**Kick-off: SC/APC simplex single-mode patch cord**

Network operators need a one-fibre jumper with an SC/APC plug at each end, to join ports on patch panels and optical terminals. Technicians change cords by hand in running racks, without tools. A pull on the cable must not free a plug. Plan for 500,000 cords a year.

**Targets**
- Cable routes up to 1.8 m between ports.
- 1310 and 1550 nm; insertion loss at most 0.3 dB, return loss at least 60 dB.
- Indoors, -40 to 75 °C; low-smoke, halogen-free cable sheath.
- Each cable end holds a 70 N pull.
- At most 20 N to plug in or release.
- The cable never turns tighter than 30 mm radius, at the plug included. The cabinet door closes 75 mm in front of the adapters' mouths.
- Tips reach the port clean and unscratched.
- No plug goes in upside down or is mistaken for a flat-polished one.

**Fixed by the SC adapter (IEC 61754-4).** Positions count from the reference plane, the face that the adapter's catches hold.
- Tip: 2.499 mm diameter, end face 8 ± 0.5°, apex within 50 µm of the axis. It stands 7.15 to 7.5 mm ahead when free and 7.0 mm when mated, is pressed with 7.8 to 11.8 N, and can retreat at least 1.0 mm.
- Round bore about the tip for the adapter's sleeve holder: 4.8 to 4.9 mm, its mouth 5.3 to 5.5 mm ahead.
- Shoulders for the catches: 6.8 to 7.4 mm across, 0.8 to 1.2 mm long. Just behind them the plug narrows to 4.9 to 5.3 mm.
- Channels: 4.05 to 4.15 mm high for the catches, 5.4 to 5.6 mm for their wings.
- The adapter's mouth lies 6.7 mm behind the plane and takes a section of at most 9.0 by 7.4 mm.
- Key: 1.6 to 1.8 mm wide, 0.8 to 1.0 mm high.

Processes and suppliers are open.

# The design

**What the brief comes down to**

Each plug has three jobs that pull against each other. It must anchor 70 N of cable pull in the adapter, let the tip float on a spring, and keep the tip's slope at one angle to the key. The worst load is 70 N on the cable plus about 10 N of spring. There are a million plugs a year, so small parts should come from moulds, cold forming and automatic lathes.

**Decisions**

1. **Two bodies, one sliding on the other.** A single shell could latch, but nothing would then lift the catches again. So an inner frame carries the shoulders and the load, and an outer grip slides 2.0 mm on it. Pulled back, the grip's 35° ramps rise 1.08 mm a side and lift the catches' wings. Its front bridges then meet the frame's ridges and draw the frame out. A cable pull goes into the frame and doesn't draw the grip back, so the plug stays locked. Going in, 23° slopes spread the catches.

2. **The bridges lie lower than the ridges.** They are 7.3 mm across against 7.35, so the lifted catches slide off without snagging. The grip is 8.95 by 7.35 mm where it enters the adapter. Its thicker rear, 9.15 by 7.9, stays 0.1 mm outside the mouth when pushed home.

3. **A floating ferrule.** A tip fixed in the frame would have to lose 0.15 to 0.5 mm on mating, with nothing to give. I press a zirconia ferrule into a brass flange, 2.3 mm deep and 0.014 tight, and put a spring behind it. The flange retreats 1.2 mm before it meets the stop ring.

4. **The spring.** It has 0.5 mm stainless wire, 3.0 mean diameter and 7 active coils. The rate is 70,000 × 0.5⁴ / (8 × 3.0³ × 7) = 2.9 N/mm. Free length is 9.9 and fitted length 7.0, so it presses with 8.4 N at rest and 9.3 N when mated. With 0.45 mm wire in the same outside diameter, the mated force would be about 5.8 N, which is too little. At full travel it is 5.8 mm long, clear of its solid 4.5.

5. **Keeping the slope's direction.** Two ribs in the frame, 0.9 and 1.2 mm wide, run in notches 0.06 wider. The flange goes in one way only. The flange rolls 0.03 / 2.1 = 0.8° either way, and the frame rolls 0.025 / 3.4 = 0.4° in the grip. Tighter notches would roll less but could stop the ferrule floating. Two of the frame's nose corners are cut by 1.0 mm, so an upturned grip butts on the square pair.

6. **Closing the frame with a snap.** The stop ring's lugs overlap the frame's side walls by 0.42 mm a side. A closed tube would have to grow 0.84 on 4.95 mm, or 17 % if it stretched evenly; glass-filled PBT breaks at about 2 %. So four slits free the two sides, which bend at roots about 0.5 thick. Their rear ends are thick bars, and the grip round them stops them spreading again.

7. **A milled nose.** With a 4.85 bore in a 5.6 mm high frame, the wall is 0.375 mm at top and bottom. I don't rely on filling that, so the nose is moulded with a 3.9 bore, leaving 0.85, and milled out. This costs an extra operation on every frame.

8. **Pull goes through yarn, never glass.** On the 0.125 mm fibre, 70 N would be 5,700 MPa. On the cable's 0.6 mm² of aramid it is under 120 MPa. The yarn is crimped on the stop ring's grooved tail. The ring's blank, 5.25 by 4.3 mm, closes in a 4.83 die to a bore of √(4.83² − 5.25² + 4.3²) = 3.78. The yarn lies at 4.0 across, so it is squeezed into the grooves. A narrow hexagonal end holds the jacket.

9. **A tube for the fibre.** PTFE tube runs from the flange to the end of the stop ring's tail. It guides the fibre in and keeps epoxy off the spring.

10. **Boot length against the door.** The boot ends 30.7 mm from the adapter's mouth. A 30 mm turn of 3.0 mm cable adds 31.5, which makes 62.2 mm. A boot 13 mm longer would touch the door. Ten pairs of slots, each a quarter turn from the last, make it flexible both ways.

11. **A cap that grips the ferrule's side.** It bottoms in the frame with 0.7 mm left ahead of the tip. Three ribs hold the ferrule with an estimated 3 to 8 N. This must stay below the spring's 8.4 N, or the ferrule pushes the cap back out. The top of the estimate is too close, so the ribs must be trimmed to a measured grip on the first shots.

**Making a million of each plug piece**

- Grip and frame: PBT-GF30 V0, moulded between two side halves with cores from the ends. Windows and ramps open sideways; the long bores have 0.5° of draft.
- Boot: green TPE, moulded over one core pin. The slots are flat so that both halves can leave them.
- Dust cap: PP, two-plate mould, drafted bore.
- Flange and stop ring: C260 brass, cold-formed, pierced and nickel-plated. The flange's seat is bored and its square notches sawn; the stop ring's grooves are rolled.
- Crimp ring: soft 6061-T4 aluminium, turned.
- Spring: coiled 304 wire, closed ends.
- Lead-in tube: extruded, cut to length.
- Bought: conical-tip ferrules, 10.5 mm long and square-ended, and yellow 3.0 mm simplex cable with aramid yarn, a halogen-free jacket and G.652D fibre in a 0.9 mm buffer.

**Assembly, from the tip back**

1. Press ferrule and lead-in tube into the flange.
2. Put this unit into the frame, add the spring and snap in the stop ring.
3. Thread boot and crimp ring on the cable; strip it and trim the yarn.
4. Inject epoxy through the tube and feed in the fibre until its buffer butts in the ferrule.
5. Spread the yarn over the tail; crimp the wide end, then the narrow one.
6. Cure and cleave.
7. Grind and polish the 8° dome with the plug held by its keyed frame. This takes 0.1 mm at the fibre.
8. Push up the boot and snap on the grip.
9. Measure both losses, clean the tip and cap it.

**Check against the brief**

- Route of 1.8 m: met. It takes about 1.92 m of the 2 m cord: 1.74 straight, and 0.09 at each end for plug, boot and 30 mm turn.
- Losses at both wavelengths: to be tested on every cord.
- Temperature range: to be tested, once the frame is changed for heat as below.
- Sheath: met by the cable bought.
- 70 N pull: to be tested at room temperature, not met at 75 °C as drawn. I estimate a peak of about 114 MPa in the frame's corner at the ridge, against 125 allowed at room temperature, so the margin is thin. By 75 °C glass-filled PBT loses nearly half its strength, and the frame as drawn would fail. It needs a resin that stays strong when hot, or a stouter corner, and the sum done again at 75 °C before release.
- 20 N to plug in or release: to be tested. Pushing, the grip bears on about 0.7 mm² of lug, or 29 MPa.
- 30 mm bend: not met at the boot as drawn. Its 0.7 mm slots close fully only at 10 to 18 mm radius, so the TPE's stiffness has to hold the limit, and a sideways pull can overcome it. Before release a clip-on guide must be added that holds the boot straight and leads the cable round a quarter turn at 30 mm radius, and the bend tested under a sideways pull. Its hold on the plug is still to be worked out: with the grip drawn back, only 1.4 mm of the boot behind it has the crimp ring inside, and a guide clipped to the soft rest could tilt and let the cable kink there. The model doesn't have this guide yet.
- Door: met, 62.2 of 75 mm, which leaves 12.8 for the guide's wall.
- Clean, unscratched tips: once seated, the cap cannot touch the tip; fitting it askew and dust are to be tested.
- Upside down or mistaken: met by key, cut corners and green plugs.
- Tip: 2.499 mm diameter and 7.3 mm ahead, met. The 8° face is to be measured after polishing.
- Apex within 50 µm: to be tested. If the flange sits at one end of its play when ground and at the other in use, the roll is 2.0° with the grip's share. On the R8 dome that is 8 × sin 8° × 0.035 = 39 µm, which leaves little for polishing. If 11 µm proves too little, the notches' 0.06 mm play must shrink.
- Contact force: 8.8 to 9.8 N by calculation over the allowed tip positions, but not yet shown for a spring off its nominal size. A free length 0.35 mm short would use up the 1.0 N above the lower limit, so the spring must be ordered to a force band at its mated 6.7 mm. Retreat: met, 1.2 mm.
- Adapter sizes: met as drawn. These are bore 4.85 with its mouth 5.4 ahead, shoulders 7.35 by 0.9, neck 5.2, channels 4.1 and 5.5, section 8.95 by 7.35, and key 1.7 by 0.9. Bands of 0.1 mm need moulds tuned on the first shots.

One more weak spot is the grip's catch on the frame, only about 0.22 mm a side. More would overstrain both mouldings, which I estimate already reach about 1.3 % once, at assembly. The first shots must prove it.

design.py (build123d, millimetres) builds the pieces and their assembly, and ends with product, the parts list, where each made piece names the folder of its shop programs. Its other words: bodies: what moves as one, the first standing still; joins: how the copies of a body hold; joints: a tree, each at 0 in the pose drawn; holds_by: the pair that keeps a setting, or hand, or load; loose: taken away before the rest moves; stops: copies that meet at the end of a range; springs: their two ends; cables: drawn only; order: each copy with the way it comes from, and how far; show: about six seconds of the product at work; stands: false if it is held, hung or bolted down; mounted: what a wall, door or bench holds; set: formed after fitting; yearly: how many are made in a year; spec: the ratings, loads, sizes and flows of such a product; tools: tool points with their payload.

FILE: design.py
"""SC/APC simplex single-mode patch cord, 2 m."""
from math import cos, pi, radians, sin, tan

from build123d import *


# A plug lies along x with its key up. x = 0 is the mechanical reference plane; the cable leaves toward +x.
DRAFT = 0.5
SLOPE = tan(radians(DRAFT))
PLAY = 0.05  # a side, between frame and grip

# Ferrule, IEC 61754-4
FERRULE_D, FERRULE_L, FERRULE_TIP = 2.499, 10.5, -7.3
TIP_D, TIP_L, ENTRY_L = 1.4, 0.9, 1.0
POLISH, DOME_R = 8, 8
POLISH_STOCK = 0.1  # what grinding the slope takes off the square end, at the fibre
FERRULE_END = FERRULE_TIP - POLISH_STOCK + FERRULE_L
FERRULE_TRAVEL = 1.2

# Frame: nose, ridges and necks to IEC 61754-4; like its keys, they ask for moulds that are tuned to 0.01 on the first shots
NOSE, NOSE_BORE, NOSE_FLOOR = -5.4, 4.85, -0.5
NOSE_CORE = 3.9  # the finished nose is thinner than the least moulded wall, so it is cored small and milled out
RIDGE_L, RIDGE_W, NECK_W, NECK_FLAT, NECK_L = 0.9, 7.35, 5.2, 0.8, 2.1
PAD_W, PAD_H = 6.8, 4.05  # ridges and pads ride in the grip's windows and keep the frame from rolling
FRAME_W, FRAME_H, FRAME_END = 5.7, 5.6, 11.4
KEY_CHAMFER, CORNER_R = 1.0, 0.2  # top corners cut off: an upturned grip butts on the other two
STOP_W, STOP_H, STOP_END, STOP_LAND, STOP_R = 7.85, 2.2, 3.6, 0.4, 0.3  # the lugs that keep the grip on
WALL_END, WALL_HOLE, CHAMBER_D = 0.8, 2.8, 4.47  # the flange's forward stop, and the bore behind it
RIB_WIDTHS, RIB_GAP = (0.9, 1.2), 3.6  # top and bottom; unequal, so that the flange goes in one way only
SLIT_X, SLIT_Y, SLIT_W, SIDE_T = 0.1, 1.75, 0.65, 0.85  # four slits free the sides: they spread over the stop ring, and give under the grip
ROOT_T, NECK_R = 0.55, 1.5  # each side bends at its root under the neck, whose corner is blended
CATCH_L, CATCH_H, CATCH_R, RELIEF_R = 4.7, 2.3, 1.0, 0.3  # windows for the stop ring's lugs; they clear the ring as the sides give
BAR_X, BAR_H, BAR_RAMP = 8.6, 5.0, 2.0  # the sides end in thick bars, which the grip keeps shut

# Grip: section, key, channels and ramps to IEC 61754-4
GRIP_W, GRIP_H, GRIP_R, GRIP_L = 8.95, 7.35, 0.85, 19
BRIDGE_L, BRIDGE_W, BRIDGE_CHAMFER = 1.3, 7.3, 0.2  # lower than the ridges, so that the adapter's catches slide off them
GRIP_FRONT = -RIDGE_L - BRIDGE_L
GRIP_END = GRIP_FRONT + GRIP_L
STROKE, GRIP_SET = 2.0, 1.4  # the grip's travel, and how far ahead of its rear stop it lies
HOOK_H, WING_H, VALLEY_W, WINDOW_END = 4.1, 5.5, 6.8, 4.1
LEAD_ANGLE, RELEASE_ANGLE = 23, 35
BEVEL_L, BEVEL_DEPTH = 1.0, 0.25  # eases the window's end, which bends over the frame's lug going on
ROOM_X, ROOM_W, ROOM_R = 4.7, RIDGE_W + PLAY, 0.5  # passes the ridges, and leaves the side walls free to bow over the lugs
KEY_X, KEY_L, KEY_W, KEY_H = 3.6, 3.7, 1.7, 0.9
ADAPTER_MOUTH = 6.7  # of an SC adapter 27.4 long; the standard section reaches this far when the grip is pushed home
MARK_X, MARK_L, MARK_DEPTH = 5.9, 1.0, 0.1  # the low step behind the key is sunk, so that it enters the adapter
STEP_X, REAR_H = ADAPTER_MOUTH + STROKE + 2 * PLAY, 7.9  # the thicker rear begins further back, behind the adapter's mouth
REAR_W = 9.15  # keeps the wall as the bore widens
WAIST_END, WAIST_R = 15.3, 1.5
GROOVE_X, GROOVES, GROOVE_PITCH, GROOVE_W, GROOVE_DEPTH = 9.6, 8, 0.7, 0.4, 0.15
BOOT_ROOM = 6.2

# Flange, spring and lead-in tube
COLLAR_D, COLLAR_L, SEAT_D = 4.3, 3.0, 2.485
COLLAR_END = WALL_END + COLLAR_L
STEM_D, STEM_END, STEM_BORE = 2.3, 8.0, 1.3
NOTCH_PLAY, NOTCH_GAP = 0.06, 3.4  # on a rib's width; across the notches' floors
WIRE, SPRING_D, COILS, SPRING_FREE, SPRING_L = 0.5, 3.5, 7, 9.9, 7.0
TUBE_D, TUBE_BORE, TUBE_START = 1.35, 1.05, 6.0  # pushed into the stem, so that the fibre meets no ledge
EDGE = 0.1

# Stop ring
RING_FRONT, SPRING_SEAT = COLLAR_END + FERRULE_TRAVEL, COLLAR_END + SPRING_L
RING_D, PILOT_D, SPRING_BORE, RING_BORE = 4.5, 4.6, 3.7, 2.2
RING_PLAY = 0.15  # ahead of it, so that the lugs can click in
LUG_D, LUG_ANGLE, LUG_START, LUG_LAND, LUG_END = 5.8, 52, 7.8, 0.7, 9.4
TAIL_D, TAIL_END = 3.9, 14.8
BITE_X, BITES, BITE_PITCH, BITE_W, BITE_D = 12.2, 3, 0.8, 0.5, 3.6

CABLE_D, JACKET_T, BUFFER_D, GLASS_D, YARN_T = 3.0, 0.5, 0.9, 0.125, 0.1
SPREAD_T = 0.05  # the same yarn, spread round the stop ring's tail and squeezed
YARN_D, CORE_D = TAIL_D + 2 * SPREAD_T, CABLE_D - 2 * (JACKET_T + YARN_T)
JACKET_START = TAIL_END + FERRULE_TRAVEL  # clear of the lead-in tube as the ferrule retreats
FIBRE_END, CORE_END = 20, 23  # the buffer slides freely in the jacket and runs on unbroken to the other plug

# Crimp ring, as crimped
CRIMP_D, CRIMP_HEX, CRIMP_BORE = 4.83, 3.8, 2.75
CRIMP_START, CRIMP_STEP, CRIMP_END = 11.7, 15.1, 18.2
BLANK_D, BLANK_BORE, BLANK_NECK_D, BLANK_NECK_BORE = 5.25, 4.3, 4.3, 3.2  # before crimping
BLANK_START = CRIMP_START + 0.4  # the wide end overfills the die, and grows longer once it bears on the yarn
DRILL_POINT = 118

# Boot
BOOT_D, BOOT_TIP_D, BOOT_END = 6.0, 4.3, GRIP_END - GRIP_SET + 22
BOOT_FRONT_D, BOOT_STRETCH, BOOT_LEAD = 5.8, 0.3, 0.5  # inside the grip, stretched over the crimp ring
SLOT_X, SLOT_W, WEB_W = GRIP_END - GRIP_SET + 3.2, 0.7, 1.6
SLOT_PITCHES = (2.1,) * 6 + (1.8, 1.6, 1.4)

# Dust cap
CAP_TOP, CAP_D, CAP_HEAD_D, CAP_HEAD_L = -9.2, 4.4, 6.0, 2.1
CAP_BORE, CAP_WALL = 2.65, 1.2  # clear of the ferrule and its tip
CRUSH_GAP, CRUSH_R, CRUSH_L = 2.44, 0.25, 5.5  # three ribs grip the ferrule, by less than its spring presses
CRUSH_LEAD, CRUSH_TAPER = 1.0, 10
CAP_OFF = 12  # how far it is drawn off

PLUG_X, PLUG_Y, PLUG_STAGGER = 59.4, -81.5, 2
PLUG_ROLL, BOOT_ROLL = 20, 52
PLUG_Z = (REAR_W / 2 - GRIP_R) * sin(radians(PLUG_ROLL)) + (REAR_H / 2 - GRIP_R) * cos(radians(PLUG_ROLL)) + GRIP_R
COIL = [  # radius and height at each quarter turn: front, right, back, left
    (80, 2.4), (79, 1.5), (77, 1.5), (72, 1.5),
    (63.5, 1.5), (72, 4), (69, 4.5), (73.5, 4.5),
    (68.5, 1.5), (75, 5.5), (74.5, 5.5), (76.5, 5.5),
    (74, 4.5), (78, 4.6), (80, 6.5), (79.5, 3.5),
    (79.2, 5.7)]


def turned(points):
    """A solid of revolution about x from (x, diameter) points."""
    with BuildPart() as part:
        with BuildSketch():
            Polygon(*[(x, d / 2) for x, d in points], align=None)
        revolve(axis=Axis.X)
    return part.part


def across(x):
    return Plane.YZ.offset(x)


def frame_section(play=0):
    """The frame's outline, its top corners cut off as a key."""
    with BuildSketch() as section:
        Rectangle(FRAME_W + 2 * play, FRAME_H + 2 * play)
        chamfer(section.vertices().group_by(Axis.Y)[-1], KEY_CHAMFER)
        fillet(section.vertices().group_by(Axis.Y)[0], CORNER_R)
    return section.sketch


def flare(x, start=-RIDGE_L):
    """What the draft adds to a side between start and x."""
    return (x - start) * SLOPE


def keys(gap, play=0):
    """The frame's two ribs, or the flange's notches for them."""
    with BuildSketch() as section:
        for width, angle in zip(RIB_WIDTHS, (90, 270)):
            with PolarLocations(gap / 2, 1, angle):
                Rectangle((FRAME_H - gap) / 2, width + play, align=(Align.MIN, Align.CENTER))
    return section.sketch


def grip_section(width, height, radius, inset=0):
    """A rounded rectangle whose top and bottom have draft from the middle."""
    y, z = width / 2 - inset, height / 2 - inset
    edge = z - y * SLOPE
    with BuildSketch() as section:
        Polygon((y, -edge), (y, edge), (0, z), (-y, edge), (-y, -edge), (0, -z), align=None)
        fillet([v for v in section.vertices() if abs(v.X) > 1], radius - inset)
    return section.sketch


def grip_cores():
    """The room in the grip: round the frame's nose, and round its body and the boot."""
    with BuildPart() as front:
        with BuildSketch(across(GRIP_FRONT)):
            add(frame_section(PLAY))
        extrude(amount=BRIDGE_L)
    with BuildPart() as rear:
        for x in (-RIDGE_L, ROOM_X):
            with BuildSketch(across(x)):
                add(frame_section(PLAY + flare(x)))
        loft(ruled=True)
        with BuildSketch(across(WINDOW_END)):
            Rectangle(ROOM_W, HOOK_H)
        extrude(amount=ROOM_X - WINDOW_END)
        for x in (ROOM_X, GRIP_END):
            with BuildSketch(across(x)):
                RectangleRounded(ROOM_W + 2 * flare(x, ROOM_X), FRAME_H + 2 * (PLAY + flare(x)), ROOM_R)
        loft(ruled=True)
        add(turned([(FRAME_END, 0), (FRAME_END, BOOT_ROOM), (GRIP_END, BOOT_ROOM + 2 * flare(GRIP_END, FRAME_END)), (GRIP_END, 0)]))
    return front.part, rear.part


def make_grip():
    side, valley, bridge, end = GRIP_W / 2, VALLEY_W / 2, BRIDGE_W / 2, STOP_END + STROKE
    crest = GRIP_FRONT + (side - valley) / tan(radians(LEAD_ANGLE))
    foot = crest + (side - valley) / tan(radians(RELEASE_ANGLE))
    nose, band = (GRIP_W, GRIP_H, GRIP_R), (REAR_W, REAR_H, GRIP_R)
    vee = ((-GROOVE_W / 2, 0), (0, GROOVE_DEPTH), (GROOVE_W / 2, 0))
    ribs = [(GROOVE_X + i * GROOVE_PITCH + dx, REAR_W, REAR_H, WAIST_R, depth) for i in range(GROOVES) for dx, depth in vee]
    with BuildPart() as grip:
        # nose, low step, ribbed waist and rear band
        for x, *section in ((GRIP_FRONT, *nose), (MARK_X, *nose), (MARK_X + 2 * MARK_DEPTH, GRIP_W, GRIP_H - 2 * MARK_DEPTH, GRIP_R),
                            (MARK_X + MARK_L, *nose), (STEP_X, *nose), *ribs, (WAIST_END, *band), (GRIP_END, *band)):
            with BuildSketch(across(x)):
                add(grip_section(*section))
        loft(ruled=True)
        chamfer([*grip.faces().sort_by(Axis.X)[0].edges(), *grip.faces().sort_by(Axis.X)[-1].edges()], 0.25)
        # key
        with BuildSketch(Plane.XY.offset(FRAME_H / 2)):
            with Locations((KEY_X, 0)):
                SlotOverall(KEY_L, KEY_W)
        extrude(amount=(GRIP_H - FRAME_H) / 2 + KEY_H)
        # ramps that spread the adapter's catches going in, and lift them on a pull
        with BuildSketch():
            Polygon((GRIP_FRONT, valley), (crest, side), (GRIP_FRONT, side), align=None)
            Polygon((crest, side), (foot, valley), (WINDOW_END, valley), (WINDOW_END, side), align=None)
            mirror(about=Plane.XZ)
        extrude(amount=WING_H / 2, both=True, mode=Mode.SUBTRACT)
        # channels over the bridges, and the stepped windows
        with BuildSketch():
            Polygon((GRIP_FRONT, side), (GRIP_FRONT, bridge - BRIDGE_CHAMFER), (GRIP_FRONT + BRIDGE_CHAMFER, bridge),
                    (-RIDGE_L - BRIDGE_CHAMFER, bridge), (-RIDGE_L, bridge - BRIDGE_CHAMFER), (-RIDGE_L, side), align=None)
            mirror(about=Plane.XZ)
        extrude(amount=HOOK_H / 2, both=True, mode=Mode.SUBTRACT)
        with BuildSketch(Plane.XZ):
            with Locations((-RIDGE_L, 0)):
                Rectangle(WINDOW_END + RIDGE_L, HOOK_H, align=(Align.MIN, Align.CENTER))
                RectangleRounded(end + RIDGE_L, STOP_H + 4 * PLAY, STOP_R + 2 * PLAY, align=(Align.MIN, Align.CENTER))
        extrude(amount=side, both=True, mode=Mode.SUBTRACT)
        with BuildSketch():
            Polygon((WINDOW_END, side), (WINDOW_END, side - BEVEL_DEPTH), (end, side - BEVEL_DEPTH), (end + BEVEL_L, side), align=None)
            mirror(about=Plane.XZ)
        extrude(amount=STOP_H / 2 + 2 * PLAY, both=True, mode=Mode.SUBTRACT)
        add(grip_cores(), mode=Mode.SUBTRACT)
    return grip.part


def frame_cores():
    """The room in the frame as moulded: the nose's cored hole, and the chamber with its ribs and slits."""
    nose = turned([(NOSE, 0), (NOSE, NOSE_CORE), (NOSE_FLOOR, NOSE_CORE - 2 * flare(NOSE_FLOOR, NOSE)),
                   (NOSE_FLOOR, WALL_HOLE), (WALL_END, WALL_HOLE), (WALL_END, 0)])
    wider, root = flare(FRAME_END, SLIT_X), NECK_W / 2 - ROOT_T
    with BuildPart() as chamber:
        add(turned([(WALL_END, 0), (WALL_END, CHAMBER_D), (FRAME_END, CHAMBER_D + 2 * flare(FRAME_END, WALL_END)), (FRAME_END, 0)]))
        with BuildSketch(across(WALL_END)):
            add(keys(RIB_GAP))
        extrude(amount=RING_FRONT - RING_PLAY - WALL_END, mode=Mode.SUBTRACT)
        with BuildSketch() as slits:
            Polygon((SLIT_X, SLIT_Y), (FRAME_END, SLIT_Y - wider), (FRAME_END, SLIT_Y + SLIT_W + wider), (NECK_L, SLIT_Y + SLIT_W), (SLIT_X, root), align=None)
            fillet(slits.vertices().group_by(Axis.X)[0], 0.45 * (root - SLIT_Y))
            mirror(about=Plane.XZ)
        extrude(amount=FRAME_H / 2 + 2 * EDGE, both=True)
    return nose, chamber.part


def frame_moulding():
    pad, neck, ridge, side = PAD_W / 2, NECK_W / 2, RIDGE_W / 2, SLIT_Y + SLIT_W + SIDE_T
    with BuildPart() as frame:
        # the keyed nose
        with BuildSketch(across(NOSE)):
            add(frame_section())
        extrude(amount=-NOSE)
        # the body, with all four corners cut off, swells with the draft of the grip's bore
        for x in (0, FRAME_END):
            with BuildSketch(across(x)) as body:
                Rectangle(FRAME_W + 2 * flare(x, 0), FRAME_H + 2 * flare(x, 0))
                chamfer(body.vertices(), KEY_CHAMFER)
        loft(ruled=True)
        # ridges and pads
        with BuildSketch():
            Polygon((-RIDGE_L, 0), (-RIDGE_L, ridge), (0, ridge), (0, pad), (STOP_END, pad), (ROOM_X, side), (BAR_X, side), (BAR_X, 0), align=None)
            mirror(about=Plane.XZ)
        extrude(amount=PAD_H / 2, both=True)
        # end bars
        with BuildSketch():
            Polygon((BAR_X - BAR_RAMP, 0), (BAR_X - BAR_RAMP, SLIT_Y + SLIT_W / 2), (BAR_X, ridge), (FRAME_END, ridge), (FRAME_END, 0), align=None)
            mirror(about=Plane.XZ)
        extrude(amount=BAR_H / 2, both=True)
        # necks behind the ridges, where the adapter's catches drop in
        with BuildSketch() as necks:
            Polygon((0, neck), (NECK_FLAT, neck), (NECK_L, pad), (0, pad), align=None)
            fillet(necks.vertices().group_by(Axis.X)[1], NECK_R)
            mirror(about=Plane.XZ)
        extrude(amount=FRAME_H, both=True, mode=Mode.SUBTRACT)
        # lugs with a lead-in for the grip
        with BuildSketch():
            Polygon((NECK_L, pad), (STOP_END, pad), (STOP_END, STOP_W / 2), (STOP_END - STOP_LAND, STOP_W / 2), align=None)
            mirror(about=Plane.XZ)
        extrude(amount=STOP_H / 2, both=True)
        fillet([e for e in frame.edges().filter_by(Axis.Y) if abs(e.center().X - STOP_END) < 0.01], STOP_R)
        # windows for the stop ring's lugs, which they also keep from turning
        with BuildSketch(Plane.XZ) as window:
            with Locations((LUG_END - CATCH_L / 2, 0)):
                Rectangle(CATCH_L, CATCH_H)
            fillet(window.vertices().group_by(Axis.X)[0], CATCH_R)
            with Locations((LUG_END - RELIEF_R, 0)):
                SlotOverall(CATCH_H + RELIEF_R, 2 * RELIEF_R, rotation=90)
        extrude(amount=ridge, both=True, mode=Mode.SUBTRACT)
        add(frame_cores(), mode=Mode.SUBTRACT)
    return frame.part


def make_frame():
    with BuildPart() as frame:
        add(frame_moulding())
        # the nose bore, which takes the adapter's sleeve holder
        with BuildSketch(across(NOSE)):
            Circle(NOSE_BORE / 2)
        extrude(amount=NOSE_FLOOR - NOSE, mode=Mode.SUBTRACT)
    return frame.part


def polished(piece):
    """The angled dome, ground on ferrule and fibre together in a jig that holds the assembled plug by its keyed frame."""
    return piece & Pos(FERRULE_TIP, 0, 0) * Rot(0, 0, POLISH) * Pos(DOME_R, 0, 0) * Sphere(DOME_R)


def make_ferrule():
    return polished(turned([(FERRULE_TIP - TIP_L, GLASS_D), (FERRULE_TIP - TIP_L, TIP_D), (FERRULE_TIP + EDGE, TIP_D), (FERRULE_TIP + TIP_L, FERRULE_D),
                            (FERRULE_END - 2 * EDGE, FERRULE_D), (FERRULE_END, FERRULE_D - 4 * EDGE), (FERRULE_END, STEM_BORE), (FERRULE_END - ENTRY_L, GLASS_D)]))


def make_flange():
    with BuildPart() as flange:
        add(turned([(WALL_END, SEAT_D + 2 * EDGE), (WALL_END, COLLAR_D - 2 * EDGE), (WALL_END + EDGE, COLLAR_D), (COLLAR_END, COLLAR_D), (COLLAR_END, STEM_D),
                    (STEM_END, STEM_D), (STEM_END, STEM_BORE), (FERRULE_END, STEM_BORE), (FERRULE_END, SEAT_D), (WALL_END + EDGE, SEAT_D)]))
        with BuildSketch(across(WALL_END)):
            add(keys(NOTCH_GAP, NOTCH_PLAY))
        extrude(amount=COLLAR_L, mode=Mode.SUBTRACT)
    return flange.part


def make_lead_in_tube():
    return turned([(TUBE_START, TUBE_BORE), (TUBE_START, TUBE_D), (TAIL_END, TUBE_D), (TAIL_END, TUBE_BORE)])


def make_spring():
    with BuildPart() as spring:
        with BuildSketch():
            Circle(SPRING_D / 2)
            Circle(SPRING_D / 2 - WIRE, mode=Mode.SUBTRACT)
        extrude(amount=SPRING_L)
    return spring.part


def tail(start, cover=0):
    """The outline of the stop ring's grooved tail, front to rear, or of a layer that lies on it."""
    top, root = TAIL_D + 2 * cover, BITE_D + 2 * cover
    points = [(start, top)]
    for i in range(BITES):
        front, rear = BITE_X + i * BITE_PITCH + cover, BITE_X + i * BITE_PITCH + BITE_W - cover
        points += [(front, top), (front, root), (rear, root), (rear, top)]
    return points


def lug_outline():
    """The sleeve's circle, drawn out to a point on each side by its tangents at LUG_ANGLE."""
    y, z = RING_D / 2 / cos(radians(LUG_ANGLE)), RING_D / 2 / sin(radians(LUG_ANGLE))
    with BuildSketch() as outline:
        Polygon((y, 0), (0, z), (-y, 0), (0, -z), align=None)
        fillet(outline.vertices().group_by(Axis.X)[1], RING_D / 2)
    return outline.sketch


def make_stop_ring():
    with BuildPart() as ring:
        add(turned([(RING_FRONT, SPRING_BORE), (RING_FRONT, RING_D - 2 * EDGE), (RING_FRONT + EDGE, RING_D), (LUG_START, RING_D),
                    (LUG_END - LUG_LAND, LUG_D), (LUG_END, LUG_D), (LUG_END, PILOT_D), (FRAME_END, PILOT_D),
                    *tail(FRAME_END), (TAIL_END - 2 * EDGE, TAIL_D), (TAIL_END, TAIL_D - 4 * EDGE), (TAIL_END, RING_BORE),
                    (SPRING_SEAT, RING_BORE), (SPRING_SEAT, SPRING_BORE)]))
        # the barb stands out only as two lugs
        with BuildSketch(across(LUG_START)):
            Circle(LUG_D)
            add(lug_outline(), mode=Mode.SUBTRACT)
        extrude(amount=LUG_END - LUG_START, mode=Mode.SUBTRACT)
    return ring.part


def make_crimp_ring():
    """Round where it presses the yarn into the tail's grooves, hexagonal over the jacket; the cone between leads the boot on."""
    with BuildPart() as ring:
        add(turned([(CRIMP_START, 0), (CRIMP_START, CRIMP_D), (CRIMP_STEP, CRIMP_D), (JACKET_START, CRIMP_HEX - EDGE), (JACKET_START, 0)]))
        with BuildSketch(across(CRIMP_STEP)):
            RegularPolygon(CRIMP_HEX / 2, 6, major_radius=False)
        extrude(amount=CRIMP_END - CRIMP_STEP)
        add(turned([(CRIMP_START, 0), *tail(CRIMP_START, SPREAD_T), (TAIL_END + YARN_T, YARN_D), (JACKET_START - YARN_T, CRIMP_BORE),
                    (CRIMP_END, CRIMP_BORE), (CRIMP_END, 0)]), mode=Mode.SUBTRACT)
    return ring.part

def crimp_blank():
    cone = (BLANK_BORE - BLANK_NECK_BORE) / 2 / tan(radians(DRILL_POINT / 2))
    return turned([(BLANK_START, BLANK_BORE), (BLANK_START, BLANK_D), (CRIMP_STEP, BLANK_D), (JACKET_START, BLANK_NECK_D), (CRIMP_END, BLANK_NECK_D),
                   (CRIMP_END, BLANK_NECK_BORE), (CRIMP_STEP + cone, BLANK_NECK_BORE), (CRIMP_STEP, BLANK_BORE)])


def boot_core():
    seat, tip = CRIMP_D - BOOT_STRETCH, CABLE_D + 2 * PLAY
    return turned([(FRAME_END, 0), (FRAME_END, CRIMP_D + EDGE), (FRAME_END + BOOT_LEAD, seat), (CRIMP_STEP, seat - 2 * flare(CRIMP_STEP, FRAME_END)),
                   (CRIMP_END, seat - EDGE), (CRIMP_END + 2, tip + 2 * flare(BOOT_END, CRIMP_END)), (BOOT_END, tip), (BOOT_END, 0)])


def make_boot():
    with BuildPart() as boot:
        add(turned([(FRAME_END, 0), (FRAME_END, BOOT_FRONT_D), (CRIMP_STEP, BOOT_FRONT_D), (GRIP_END, BOOT_D), (SLOT_X, BOOT_D),
                    (BOOT_END, BOOT_TIP_D), (BOOT_END, 0)]))
        # pairs of slots, each a quarter turn from the one before
        for i in range(len(SLOT_PITCHES) + 1):
            with BuildSketch(across(SLOT_X + sum(SLOT_PITCHES[:i]))):
                with PolarLocations((WEB_W + BOOT_D) / 2, 2, start_angle=90 * i):
                    Rectangle(BOOT_D, 2 * BOOT_D)
            extrude(amount=SLOT_W / 2, both=True, mode=Mode.SUBTRACT)
        add(boot_core(), mode=Mode.SUBTRACT)
    return boot.part


def make_dust_cap():
    under, floor = CAP_TOP + CAP_HEAD_L, CAP_TOP + CAP_WALL
    with BuildPart() as cap:
        add(turned([(CAP_TOP, 0), (CAP_TOP, CAP_HEAD_D - 4 * CAP_HEAD_L * SLOPE), (under, CAP_HEAD_D), (under, CAP_D),
                    (NOSE_FLOOR, CAP_D - 4 * (NOSE_FLOOR - under) * SLOPE),
                    (NOSE_FLOOR, CAP_BORE + 2 * (NOSE_FLOOR - floor) * SLOPE), (floor, CAP_BORE), (floor, 0)]))
        fillet(cap.edges().sort_by(Axis.X)[0], 0.4)
        with BuildSketch(across(floor + CRUSH_L)) as ribs:
            with PolarLocations(CRUSH_GAP / 2 + CRUSH_R, 3):
                Circle(CRUSH_R)
        extrude(amount=-CRUSH_L)
        extrude(ribs.sketch, amount=CRUSH_LEAD, taper=CRUSH_TAPER)
    return cap.part


def make_cable_end():
    # the cable inside the boot, its aramid yarn spread over the stop ring's tail, drawn as one solid
    return turned([*tail(CRIMP_START, SPREAD_T), (TAIL_END + YARN_T, YARN_D), (JACKET_START - YARN_T, CABLE_D), (BOOT_END, CABLE_D), (BOOT_END, 0),
                   (CORE_END, 0), (CORE_END, CORE_D), (JACKET_START, CORE_D), (JACKET_START - 2 * YARN_T, CABLE_D - JACKET_T), (TAIL_END, TAIL_D), *reversed(tail(CRIMP_START))])


def make_fibre():
    # the cable's stripped end: buffer, then bare glass to the ferrule's tip
    butt = FERRULE_END - ENTRY_L * (STEM_BORE - BUFFER_D) / (STEM_BORE - GLASS_D)
    glass = polished(turned([(FERRULE_TIP - TIP_L, 0), (FERRULE_TIP - TIP_L, GLASS_D), (butt, GLASS_D), (butt, 0)]))
    return glass + turned([(butt, 0), (butt, BUFFER_D), (FIBRE_END, BUFFER_D), (FIBRE_END, 0)])


AXES = [Location((-PLUG_X, PLUG_Y, PLUG_Z)), Location((PLUG_X, PLUG_Y + PLUG_STAGGER, PLUG_Z), (0, 0, 180))]
PLUGS = [axis * Rot(-hand * PLUG_ROLL, 0, 0) for axis, hand in zip(AXES, (1, -1))]
BOOTS = [axis * Rot(-hand * BOOT_ROLL, 0, 0) for axis, hand in zip(AXES, (1, -1))]


def on_axis(plug, x):
    return (plug * Pos(x, 0, 0)).position


def coil_points():
    """Points every 30 degrees, eased from one quarter turn's radius and height to the next."""
    points = []
    for i in range(3 * len(COIL) - 2):
        (r0, z0), (r1, z1) = COIL[i // 3], COIL[-(-i // 3)]
        ease, angle = sin(i % 3 * pi / 6) ** 2, i * pi / 6
        r = r0 + (r1 - r0) * ease
        points.append((r * sin(angle), -r * cos(angle), z0 + (z1 - z0) * ease))
    return points


def cable_run():
    """Places and directions along the cable, from one boot round the coil to the other."""
    points = [on_axis(PLUGS[0], BOOT_END), *coil_points(), on_axis(PLUGS[1], BOOT_END)]
    path = Spline(*points, tangents=[(1, 0, 0), (1, 0, 0)], tangent_scalars=[1, 1])
    return [["cord", point, path.tangent_at(Vector(point))] for point in points]


if __name__ == "__main__":
    grip, frame, boot, dust_cap = make_grip(), make_frame(), make_boot(), make_dust_cap()
    ferrule, flange, tube, spring = make_ferrule(), make_flange(), make_lead_in_tube(), make_spring()
    stop_ring, crimp_ring, cable_end, fibre = make_stop_ring(), make_crimp_ring(), make_cable_end(), make_fibre()
    assembly = Compound(children=[
        *[plug * cable_end for plug in PLUGS],  # Cable end
        *[plug * fibre for plug in PLUGS],  # Fibre
        *[plug * ferrule for plug in PLUGS],  # Ferrule
        *[plug * flange for plug in PLUGS],  # Flange
        *[plug * tube for plug in PLUGS],  # Lead-in tube
        *[plug * Location((COLLAR_END, 0, 0), (0, 90, 0)) * spring for plug in PLUGS],  # Spring
        *[plug * stop_ring for plug in PLUGS],  # Stop ring
        *[plug * crimp_ring for plug in PLUGS],  # Crimp ring
        *[plug * frame for plug in PLUGS],  # Frame
        *[plug * Pos(-GRIP_SET, 0, 0) * grip for plug in PLUGS],  # Grip
        *[place * boot for place in BOOTS],  # Boot
        *[plug * dust_cap for plug in PLUGS],  # Dust cap
    ])

YELLOW = "#f7b928 plastic"
ENDS = [(1, PLUGS[0], [-1, 0, 0]), (2, PLUGS[1], [1, 0, 0])]  # number, place, the way the plug points


def back(way):
    return [-v for v in way]


product = {
    "name": "SC/APC simplex single-mode patch cord",
    "yearly": 500000,
    "pieces": {
        "Grip": {"folder": "grip", "material": "PBT-GF30 V0", "finish": "#2fb24a plastic"},
        "Frame": {"folder": "frame", "material": "PBT-GF30 V0", "finish": "white plastic"},
        "Boot": {"folder": "boot", "material": "TPE", "finish": "#3bbd4a plastic"},
        "Dust cap": {"folder": "dust_cap", "material": "PP", "finish": "clear"},
        "Flange": {"folder": "flange", "material": "brass C260", "finish": "nickel"},
        "Stop ring": {"folder": "stop_ring", "material": "brass C260", "finish": "nickel"},
        "Crimp ring": {"folder": "crimp_ring", "material": "aluminium 6061-T4", "finish": "aluminium", "set": True},
        "Spring": {"folder": "spring", "material": "stainless steel 304", "finish": "stainless steel"},
        "Lead-in tube": {"folder": "lead_in_tube", "material": "PTFE", "finish": "white plastic"},
        "Ferrule": {"bought": "zirconia ferrule 2.499 x 10.5, single-mode, conical tip", "material": "ceramic", "finish": "white ceramic",
                    "grams": 0.3},  # bought square-ended, drawn as polished in the plug
        "Cable end": {"bought": "one end of the 2 m simplex cable, 3.0 mm LSZH jacket over aramid yarn", "material": "TPE", "finish": YELLOW,
                      "grams": 0.2},
        "Fibre": {"bought": "G.652D single-mode fibre in 0.9 mm buffer, the cable's core", "material": "glass", "finish": "white plastic",
                  "grams": 0.02},  # silica in a plastic buffer, one length from ferrule to ferrule
    },
    "bodies": {
        "cord": ["Frame-1", "Frame-2"],  # the cable lets the two plugs move apart
        **{f"ferrule {n}": [f"Ferrule-{n}", f"Flange-{n}", f"Lead-in tube-{n}", f"Fibre-{n}"] for n, _, _ in ENDS},
        **{f"grip {n}": [f"Grip-{n}"] for n, _, _ in ENDS},
        **{f"cap {n}": [f"Dust cap-{n}"] for n, _, _ in ENDS},
    },
    "joins": [[f"{a}-{n}", f"{b}-{n}", how] for n, _, _ in ENDS for a, b, how in (
        ("Ferrule", "Flange", "press"), ("Lead-in tube", "Flange", "press"),
        ("Fibre", "Flange", "glue"),  # the epoxy also fills the ferrule's bore and bonds its rear to the flange
        ("Frame", "Stop ring", "snap"),
        ("Grip", "Frame", "snap"),  # snapped on, it still slides between its stops
        ("Crimp ring", "Cable end", "crimp"), ("Cable end", "Stop ring", "crimp"),
        ("Boot", "Crimp ring", "press"))],  # stretched on
    "joints": [joint for n, plug, way in ENDS for joint in (
        {"name": f"grip {n}", "type": "slide", "on": "cord", "moves": f"grip {n}", "at": plug.position, "axis": way, "range": [-GRIP_SET, STROKE - GRIP_SET]},
        {"name": f"ferrule {n}", "type": "slide", "on": "cord", "moves": f"ferrule {n}", "at": plug.position, "axis": back(way), "range": [0, FERRULE_TRAVEL]},
        {"name": f"cap {n}", "type": "slide", "on": "cord", "moves": f"cap {n}", "at": plug.position, "axis": way, "range": [0, CAP_OFF], "loose": True,
         "holds_by": [f"Dust cap-{n}", f"Ferrule-{n}"]})],
    "stops": [{"joint": f"{joint} {n}", "at": at, "between": [f"{a}-{n}", f"{b}-{n}"]} for n, _, _ in ENDS for joint, at, a, b in (
        ("grip", -GRIP_SET, "Grip", "Frame"), ("grip", STROKE - GRIP_SET, "Grip", "Frame"),
        ("ferrule", 0, "Flange", "Frame"), ("ferrule", FERRULE_TRAVEL, "Flange", "Stop ring"))],
    "springs": [{"copy": f"Spring-{n}", "from": [f"ferrule {n}", on_axis(plug, COLLAR_END)], "to": ["cord", on_axis(plug, SPRING_SEAT)]} for n, plug, _ in ENDS],
    "cables": [{"d": CABLE_D, "finish": YELLOW, "through": cable_run()}],
    "order": [{"put": ["Cable end-1", "Cable end-2"]}] + [step for n, _, way in ENDS for step in (
        {"put": [f"Fibre-{n}"], "from": way, "travel": 30},  # it comes in the cable and is bared by stripping
        {"group": f"ferrule unit {n}", "steps": [
            {"put": [f"Flange-{n}"]},
            {"put": [f"Ferrule-{n}"], "from": way, "travel": 10},
            {"put": [f"Lead-in tube-{n}"], "from": back(way), "travel": 10}]},
        {"group": f"plug body {n}", "steps": [  # the spring is shut in before the fibre is bonded
            {"put": [f"Frame-{n}"]},
            {"put": [f"@ferrule unit {n}"], "from": back(way), "travel": 25},
            {"put": [f"Spring-{n}"], "from": back(way), "travel": 20},
            {"put": [f"Stop ring-{n}"], "from": back(way), "travel": 20}]},
        {"put": [f"@plug body {n}"], "from": way, "travel": 50},  # filled with epoxy
        {"put": [f"Crimp ring-{n}"], "from": back(way), "travel": 28},  # ring and boot are threaded on first, and pushed up now
        # here the epoxy is cured, the glass is cleaved, and the 8 degree face is ground and polished to the frame's key
        {"put": [f"Boot-{n}"], "from": back(way), "travel": 28},
        {"put": [f"Grip-{n}"], "from": way, "travel": 90},
        {"put": [f"Dust cap-{n}"], "from": way, "travel": 100})],
    "show": [
        {"move": {"cap 1": CAP_OFF, "cap 2": CAP_OFF}, "seconds": 1.2},
        {"move": {"grip 1": STROKE - GRIP_SET, "grip 2": STROKE - GRIP_SET}, "seconds": 0.9},
        {"move": {"ferrule 1": FERRULE_TRAVEL, "ferrule 2": FERRULE_TRAVEL}, "seconds": 0.9},
        {"move": {"grip 1": -GRIP_SET, "grip 2": -GRIP_SET}, "seconds": 0.9},
        {"move": {"ferrule 1": 0, "ferrule 2": 0}, "seconds": 0.9},
        {"move": {"cap 1": 0, "cap 2": 0, "grip 1": 0, "grip 2": 0}, "seconds": 1.2}],
    "stands": False, "mounted": ["Frame-1", "Frame-2"],  # stored, it lies on its coil; in service it hangs by its frames in two adapters
    "spec": {
        "grams": 22,  # two plugs of 3 g, and 1.9 m of cable at about 8 g a metre
        "watts": 0,
        "mates": [["Grip-1", "SC/APC plug IEC 61754-4"]],
        "loads": [{"on": "Crimp ring-1", "newtons": 70, "way": [1, 0, 0]}, {"joint": "grip 1", "newtons": 20}],
        "swap": {"pull": [1, 0, 0], "grip": "Grip-1", "release": "grip 1", "tools": False},
    },
}
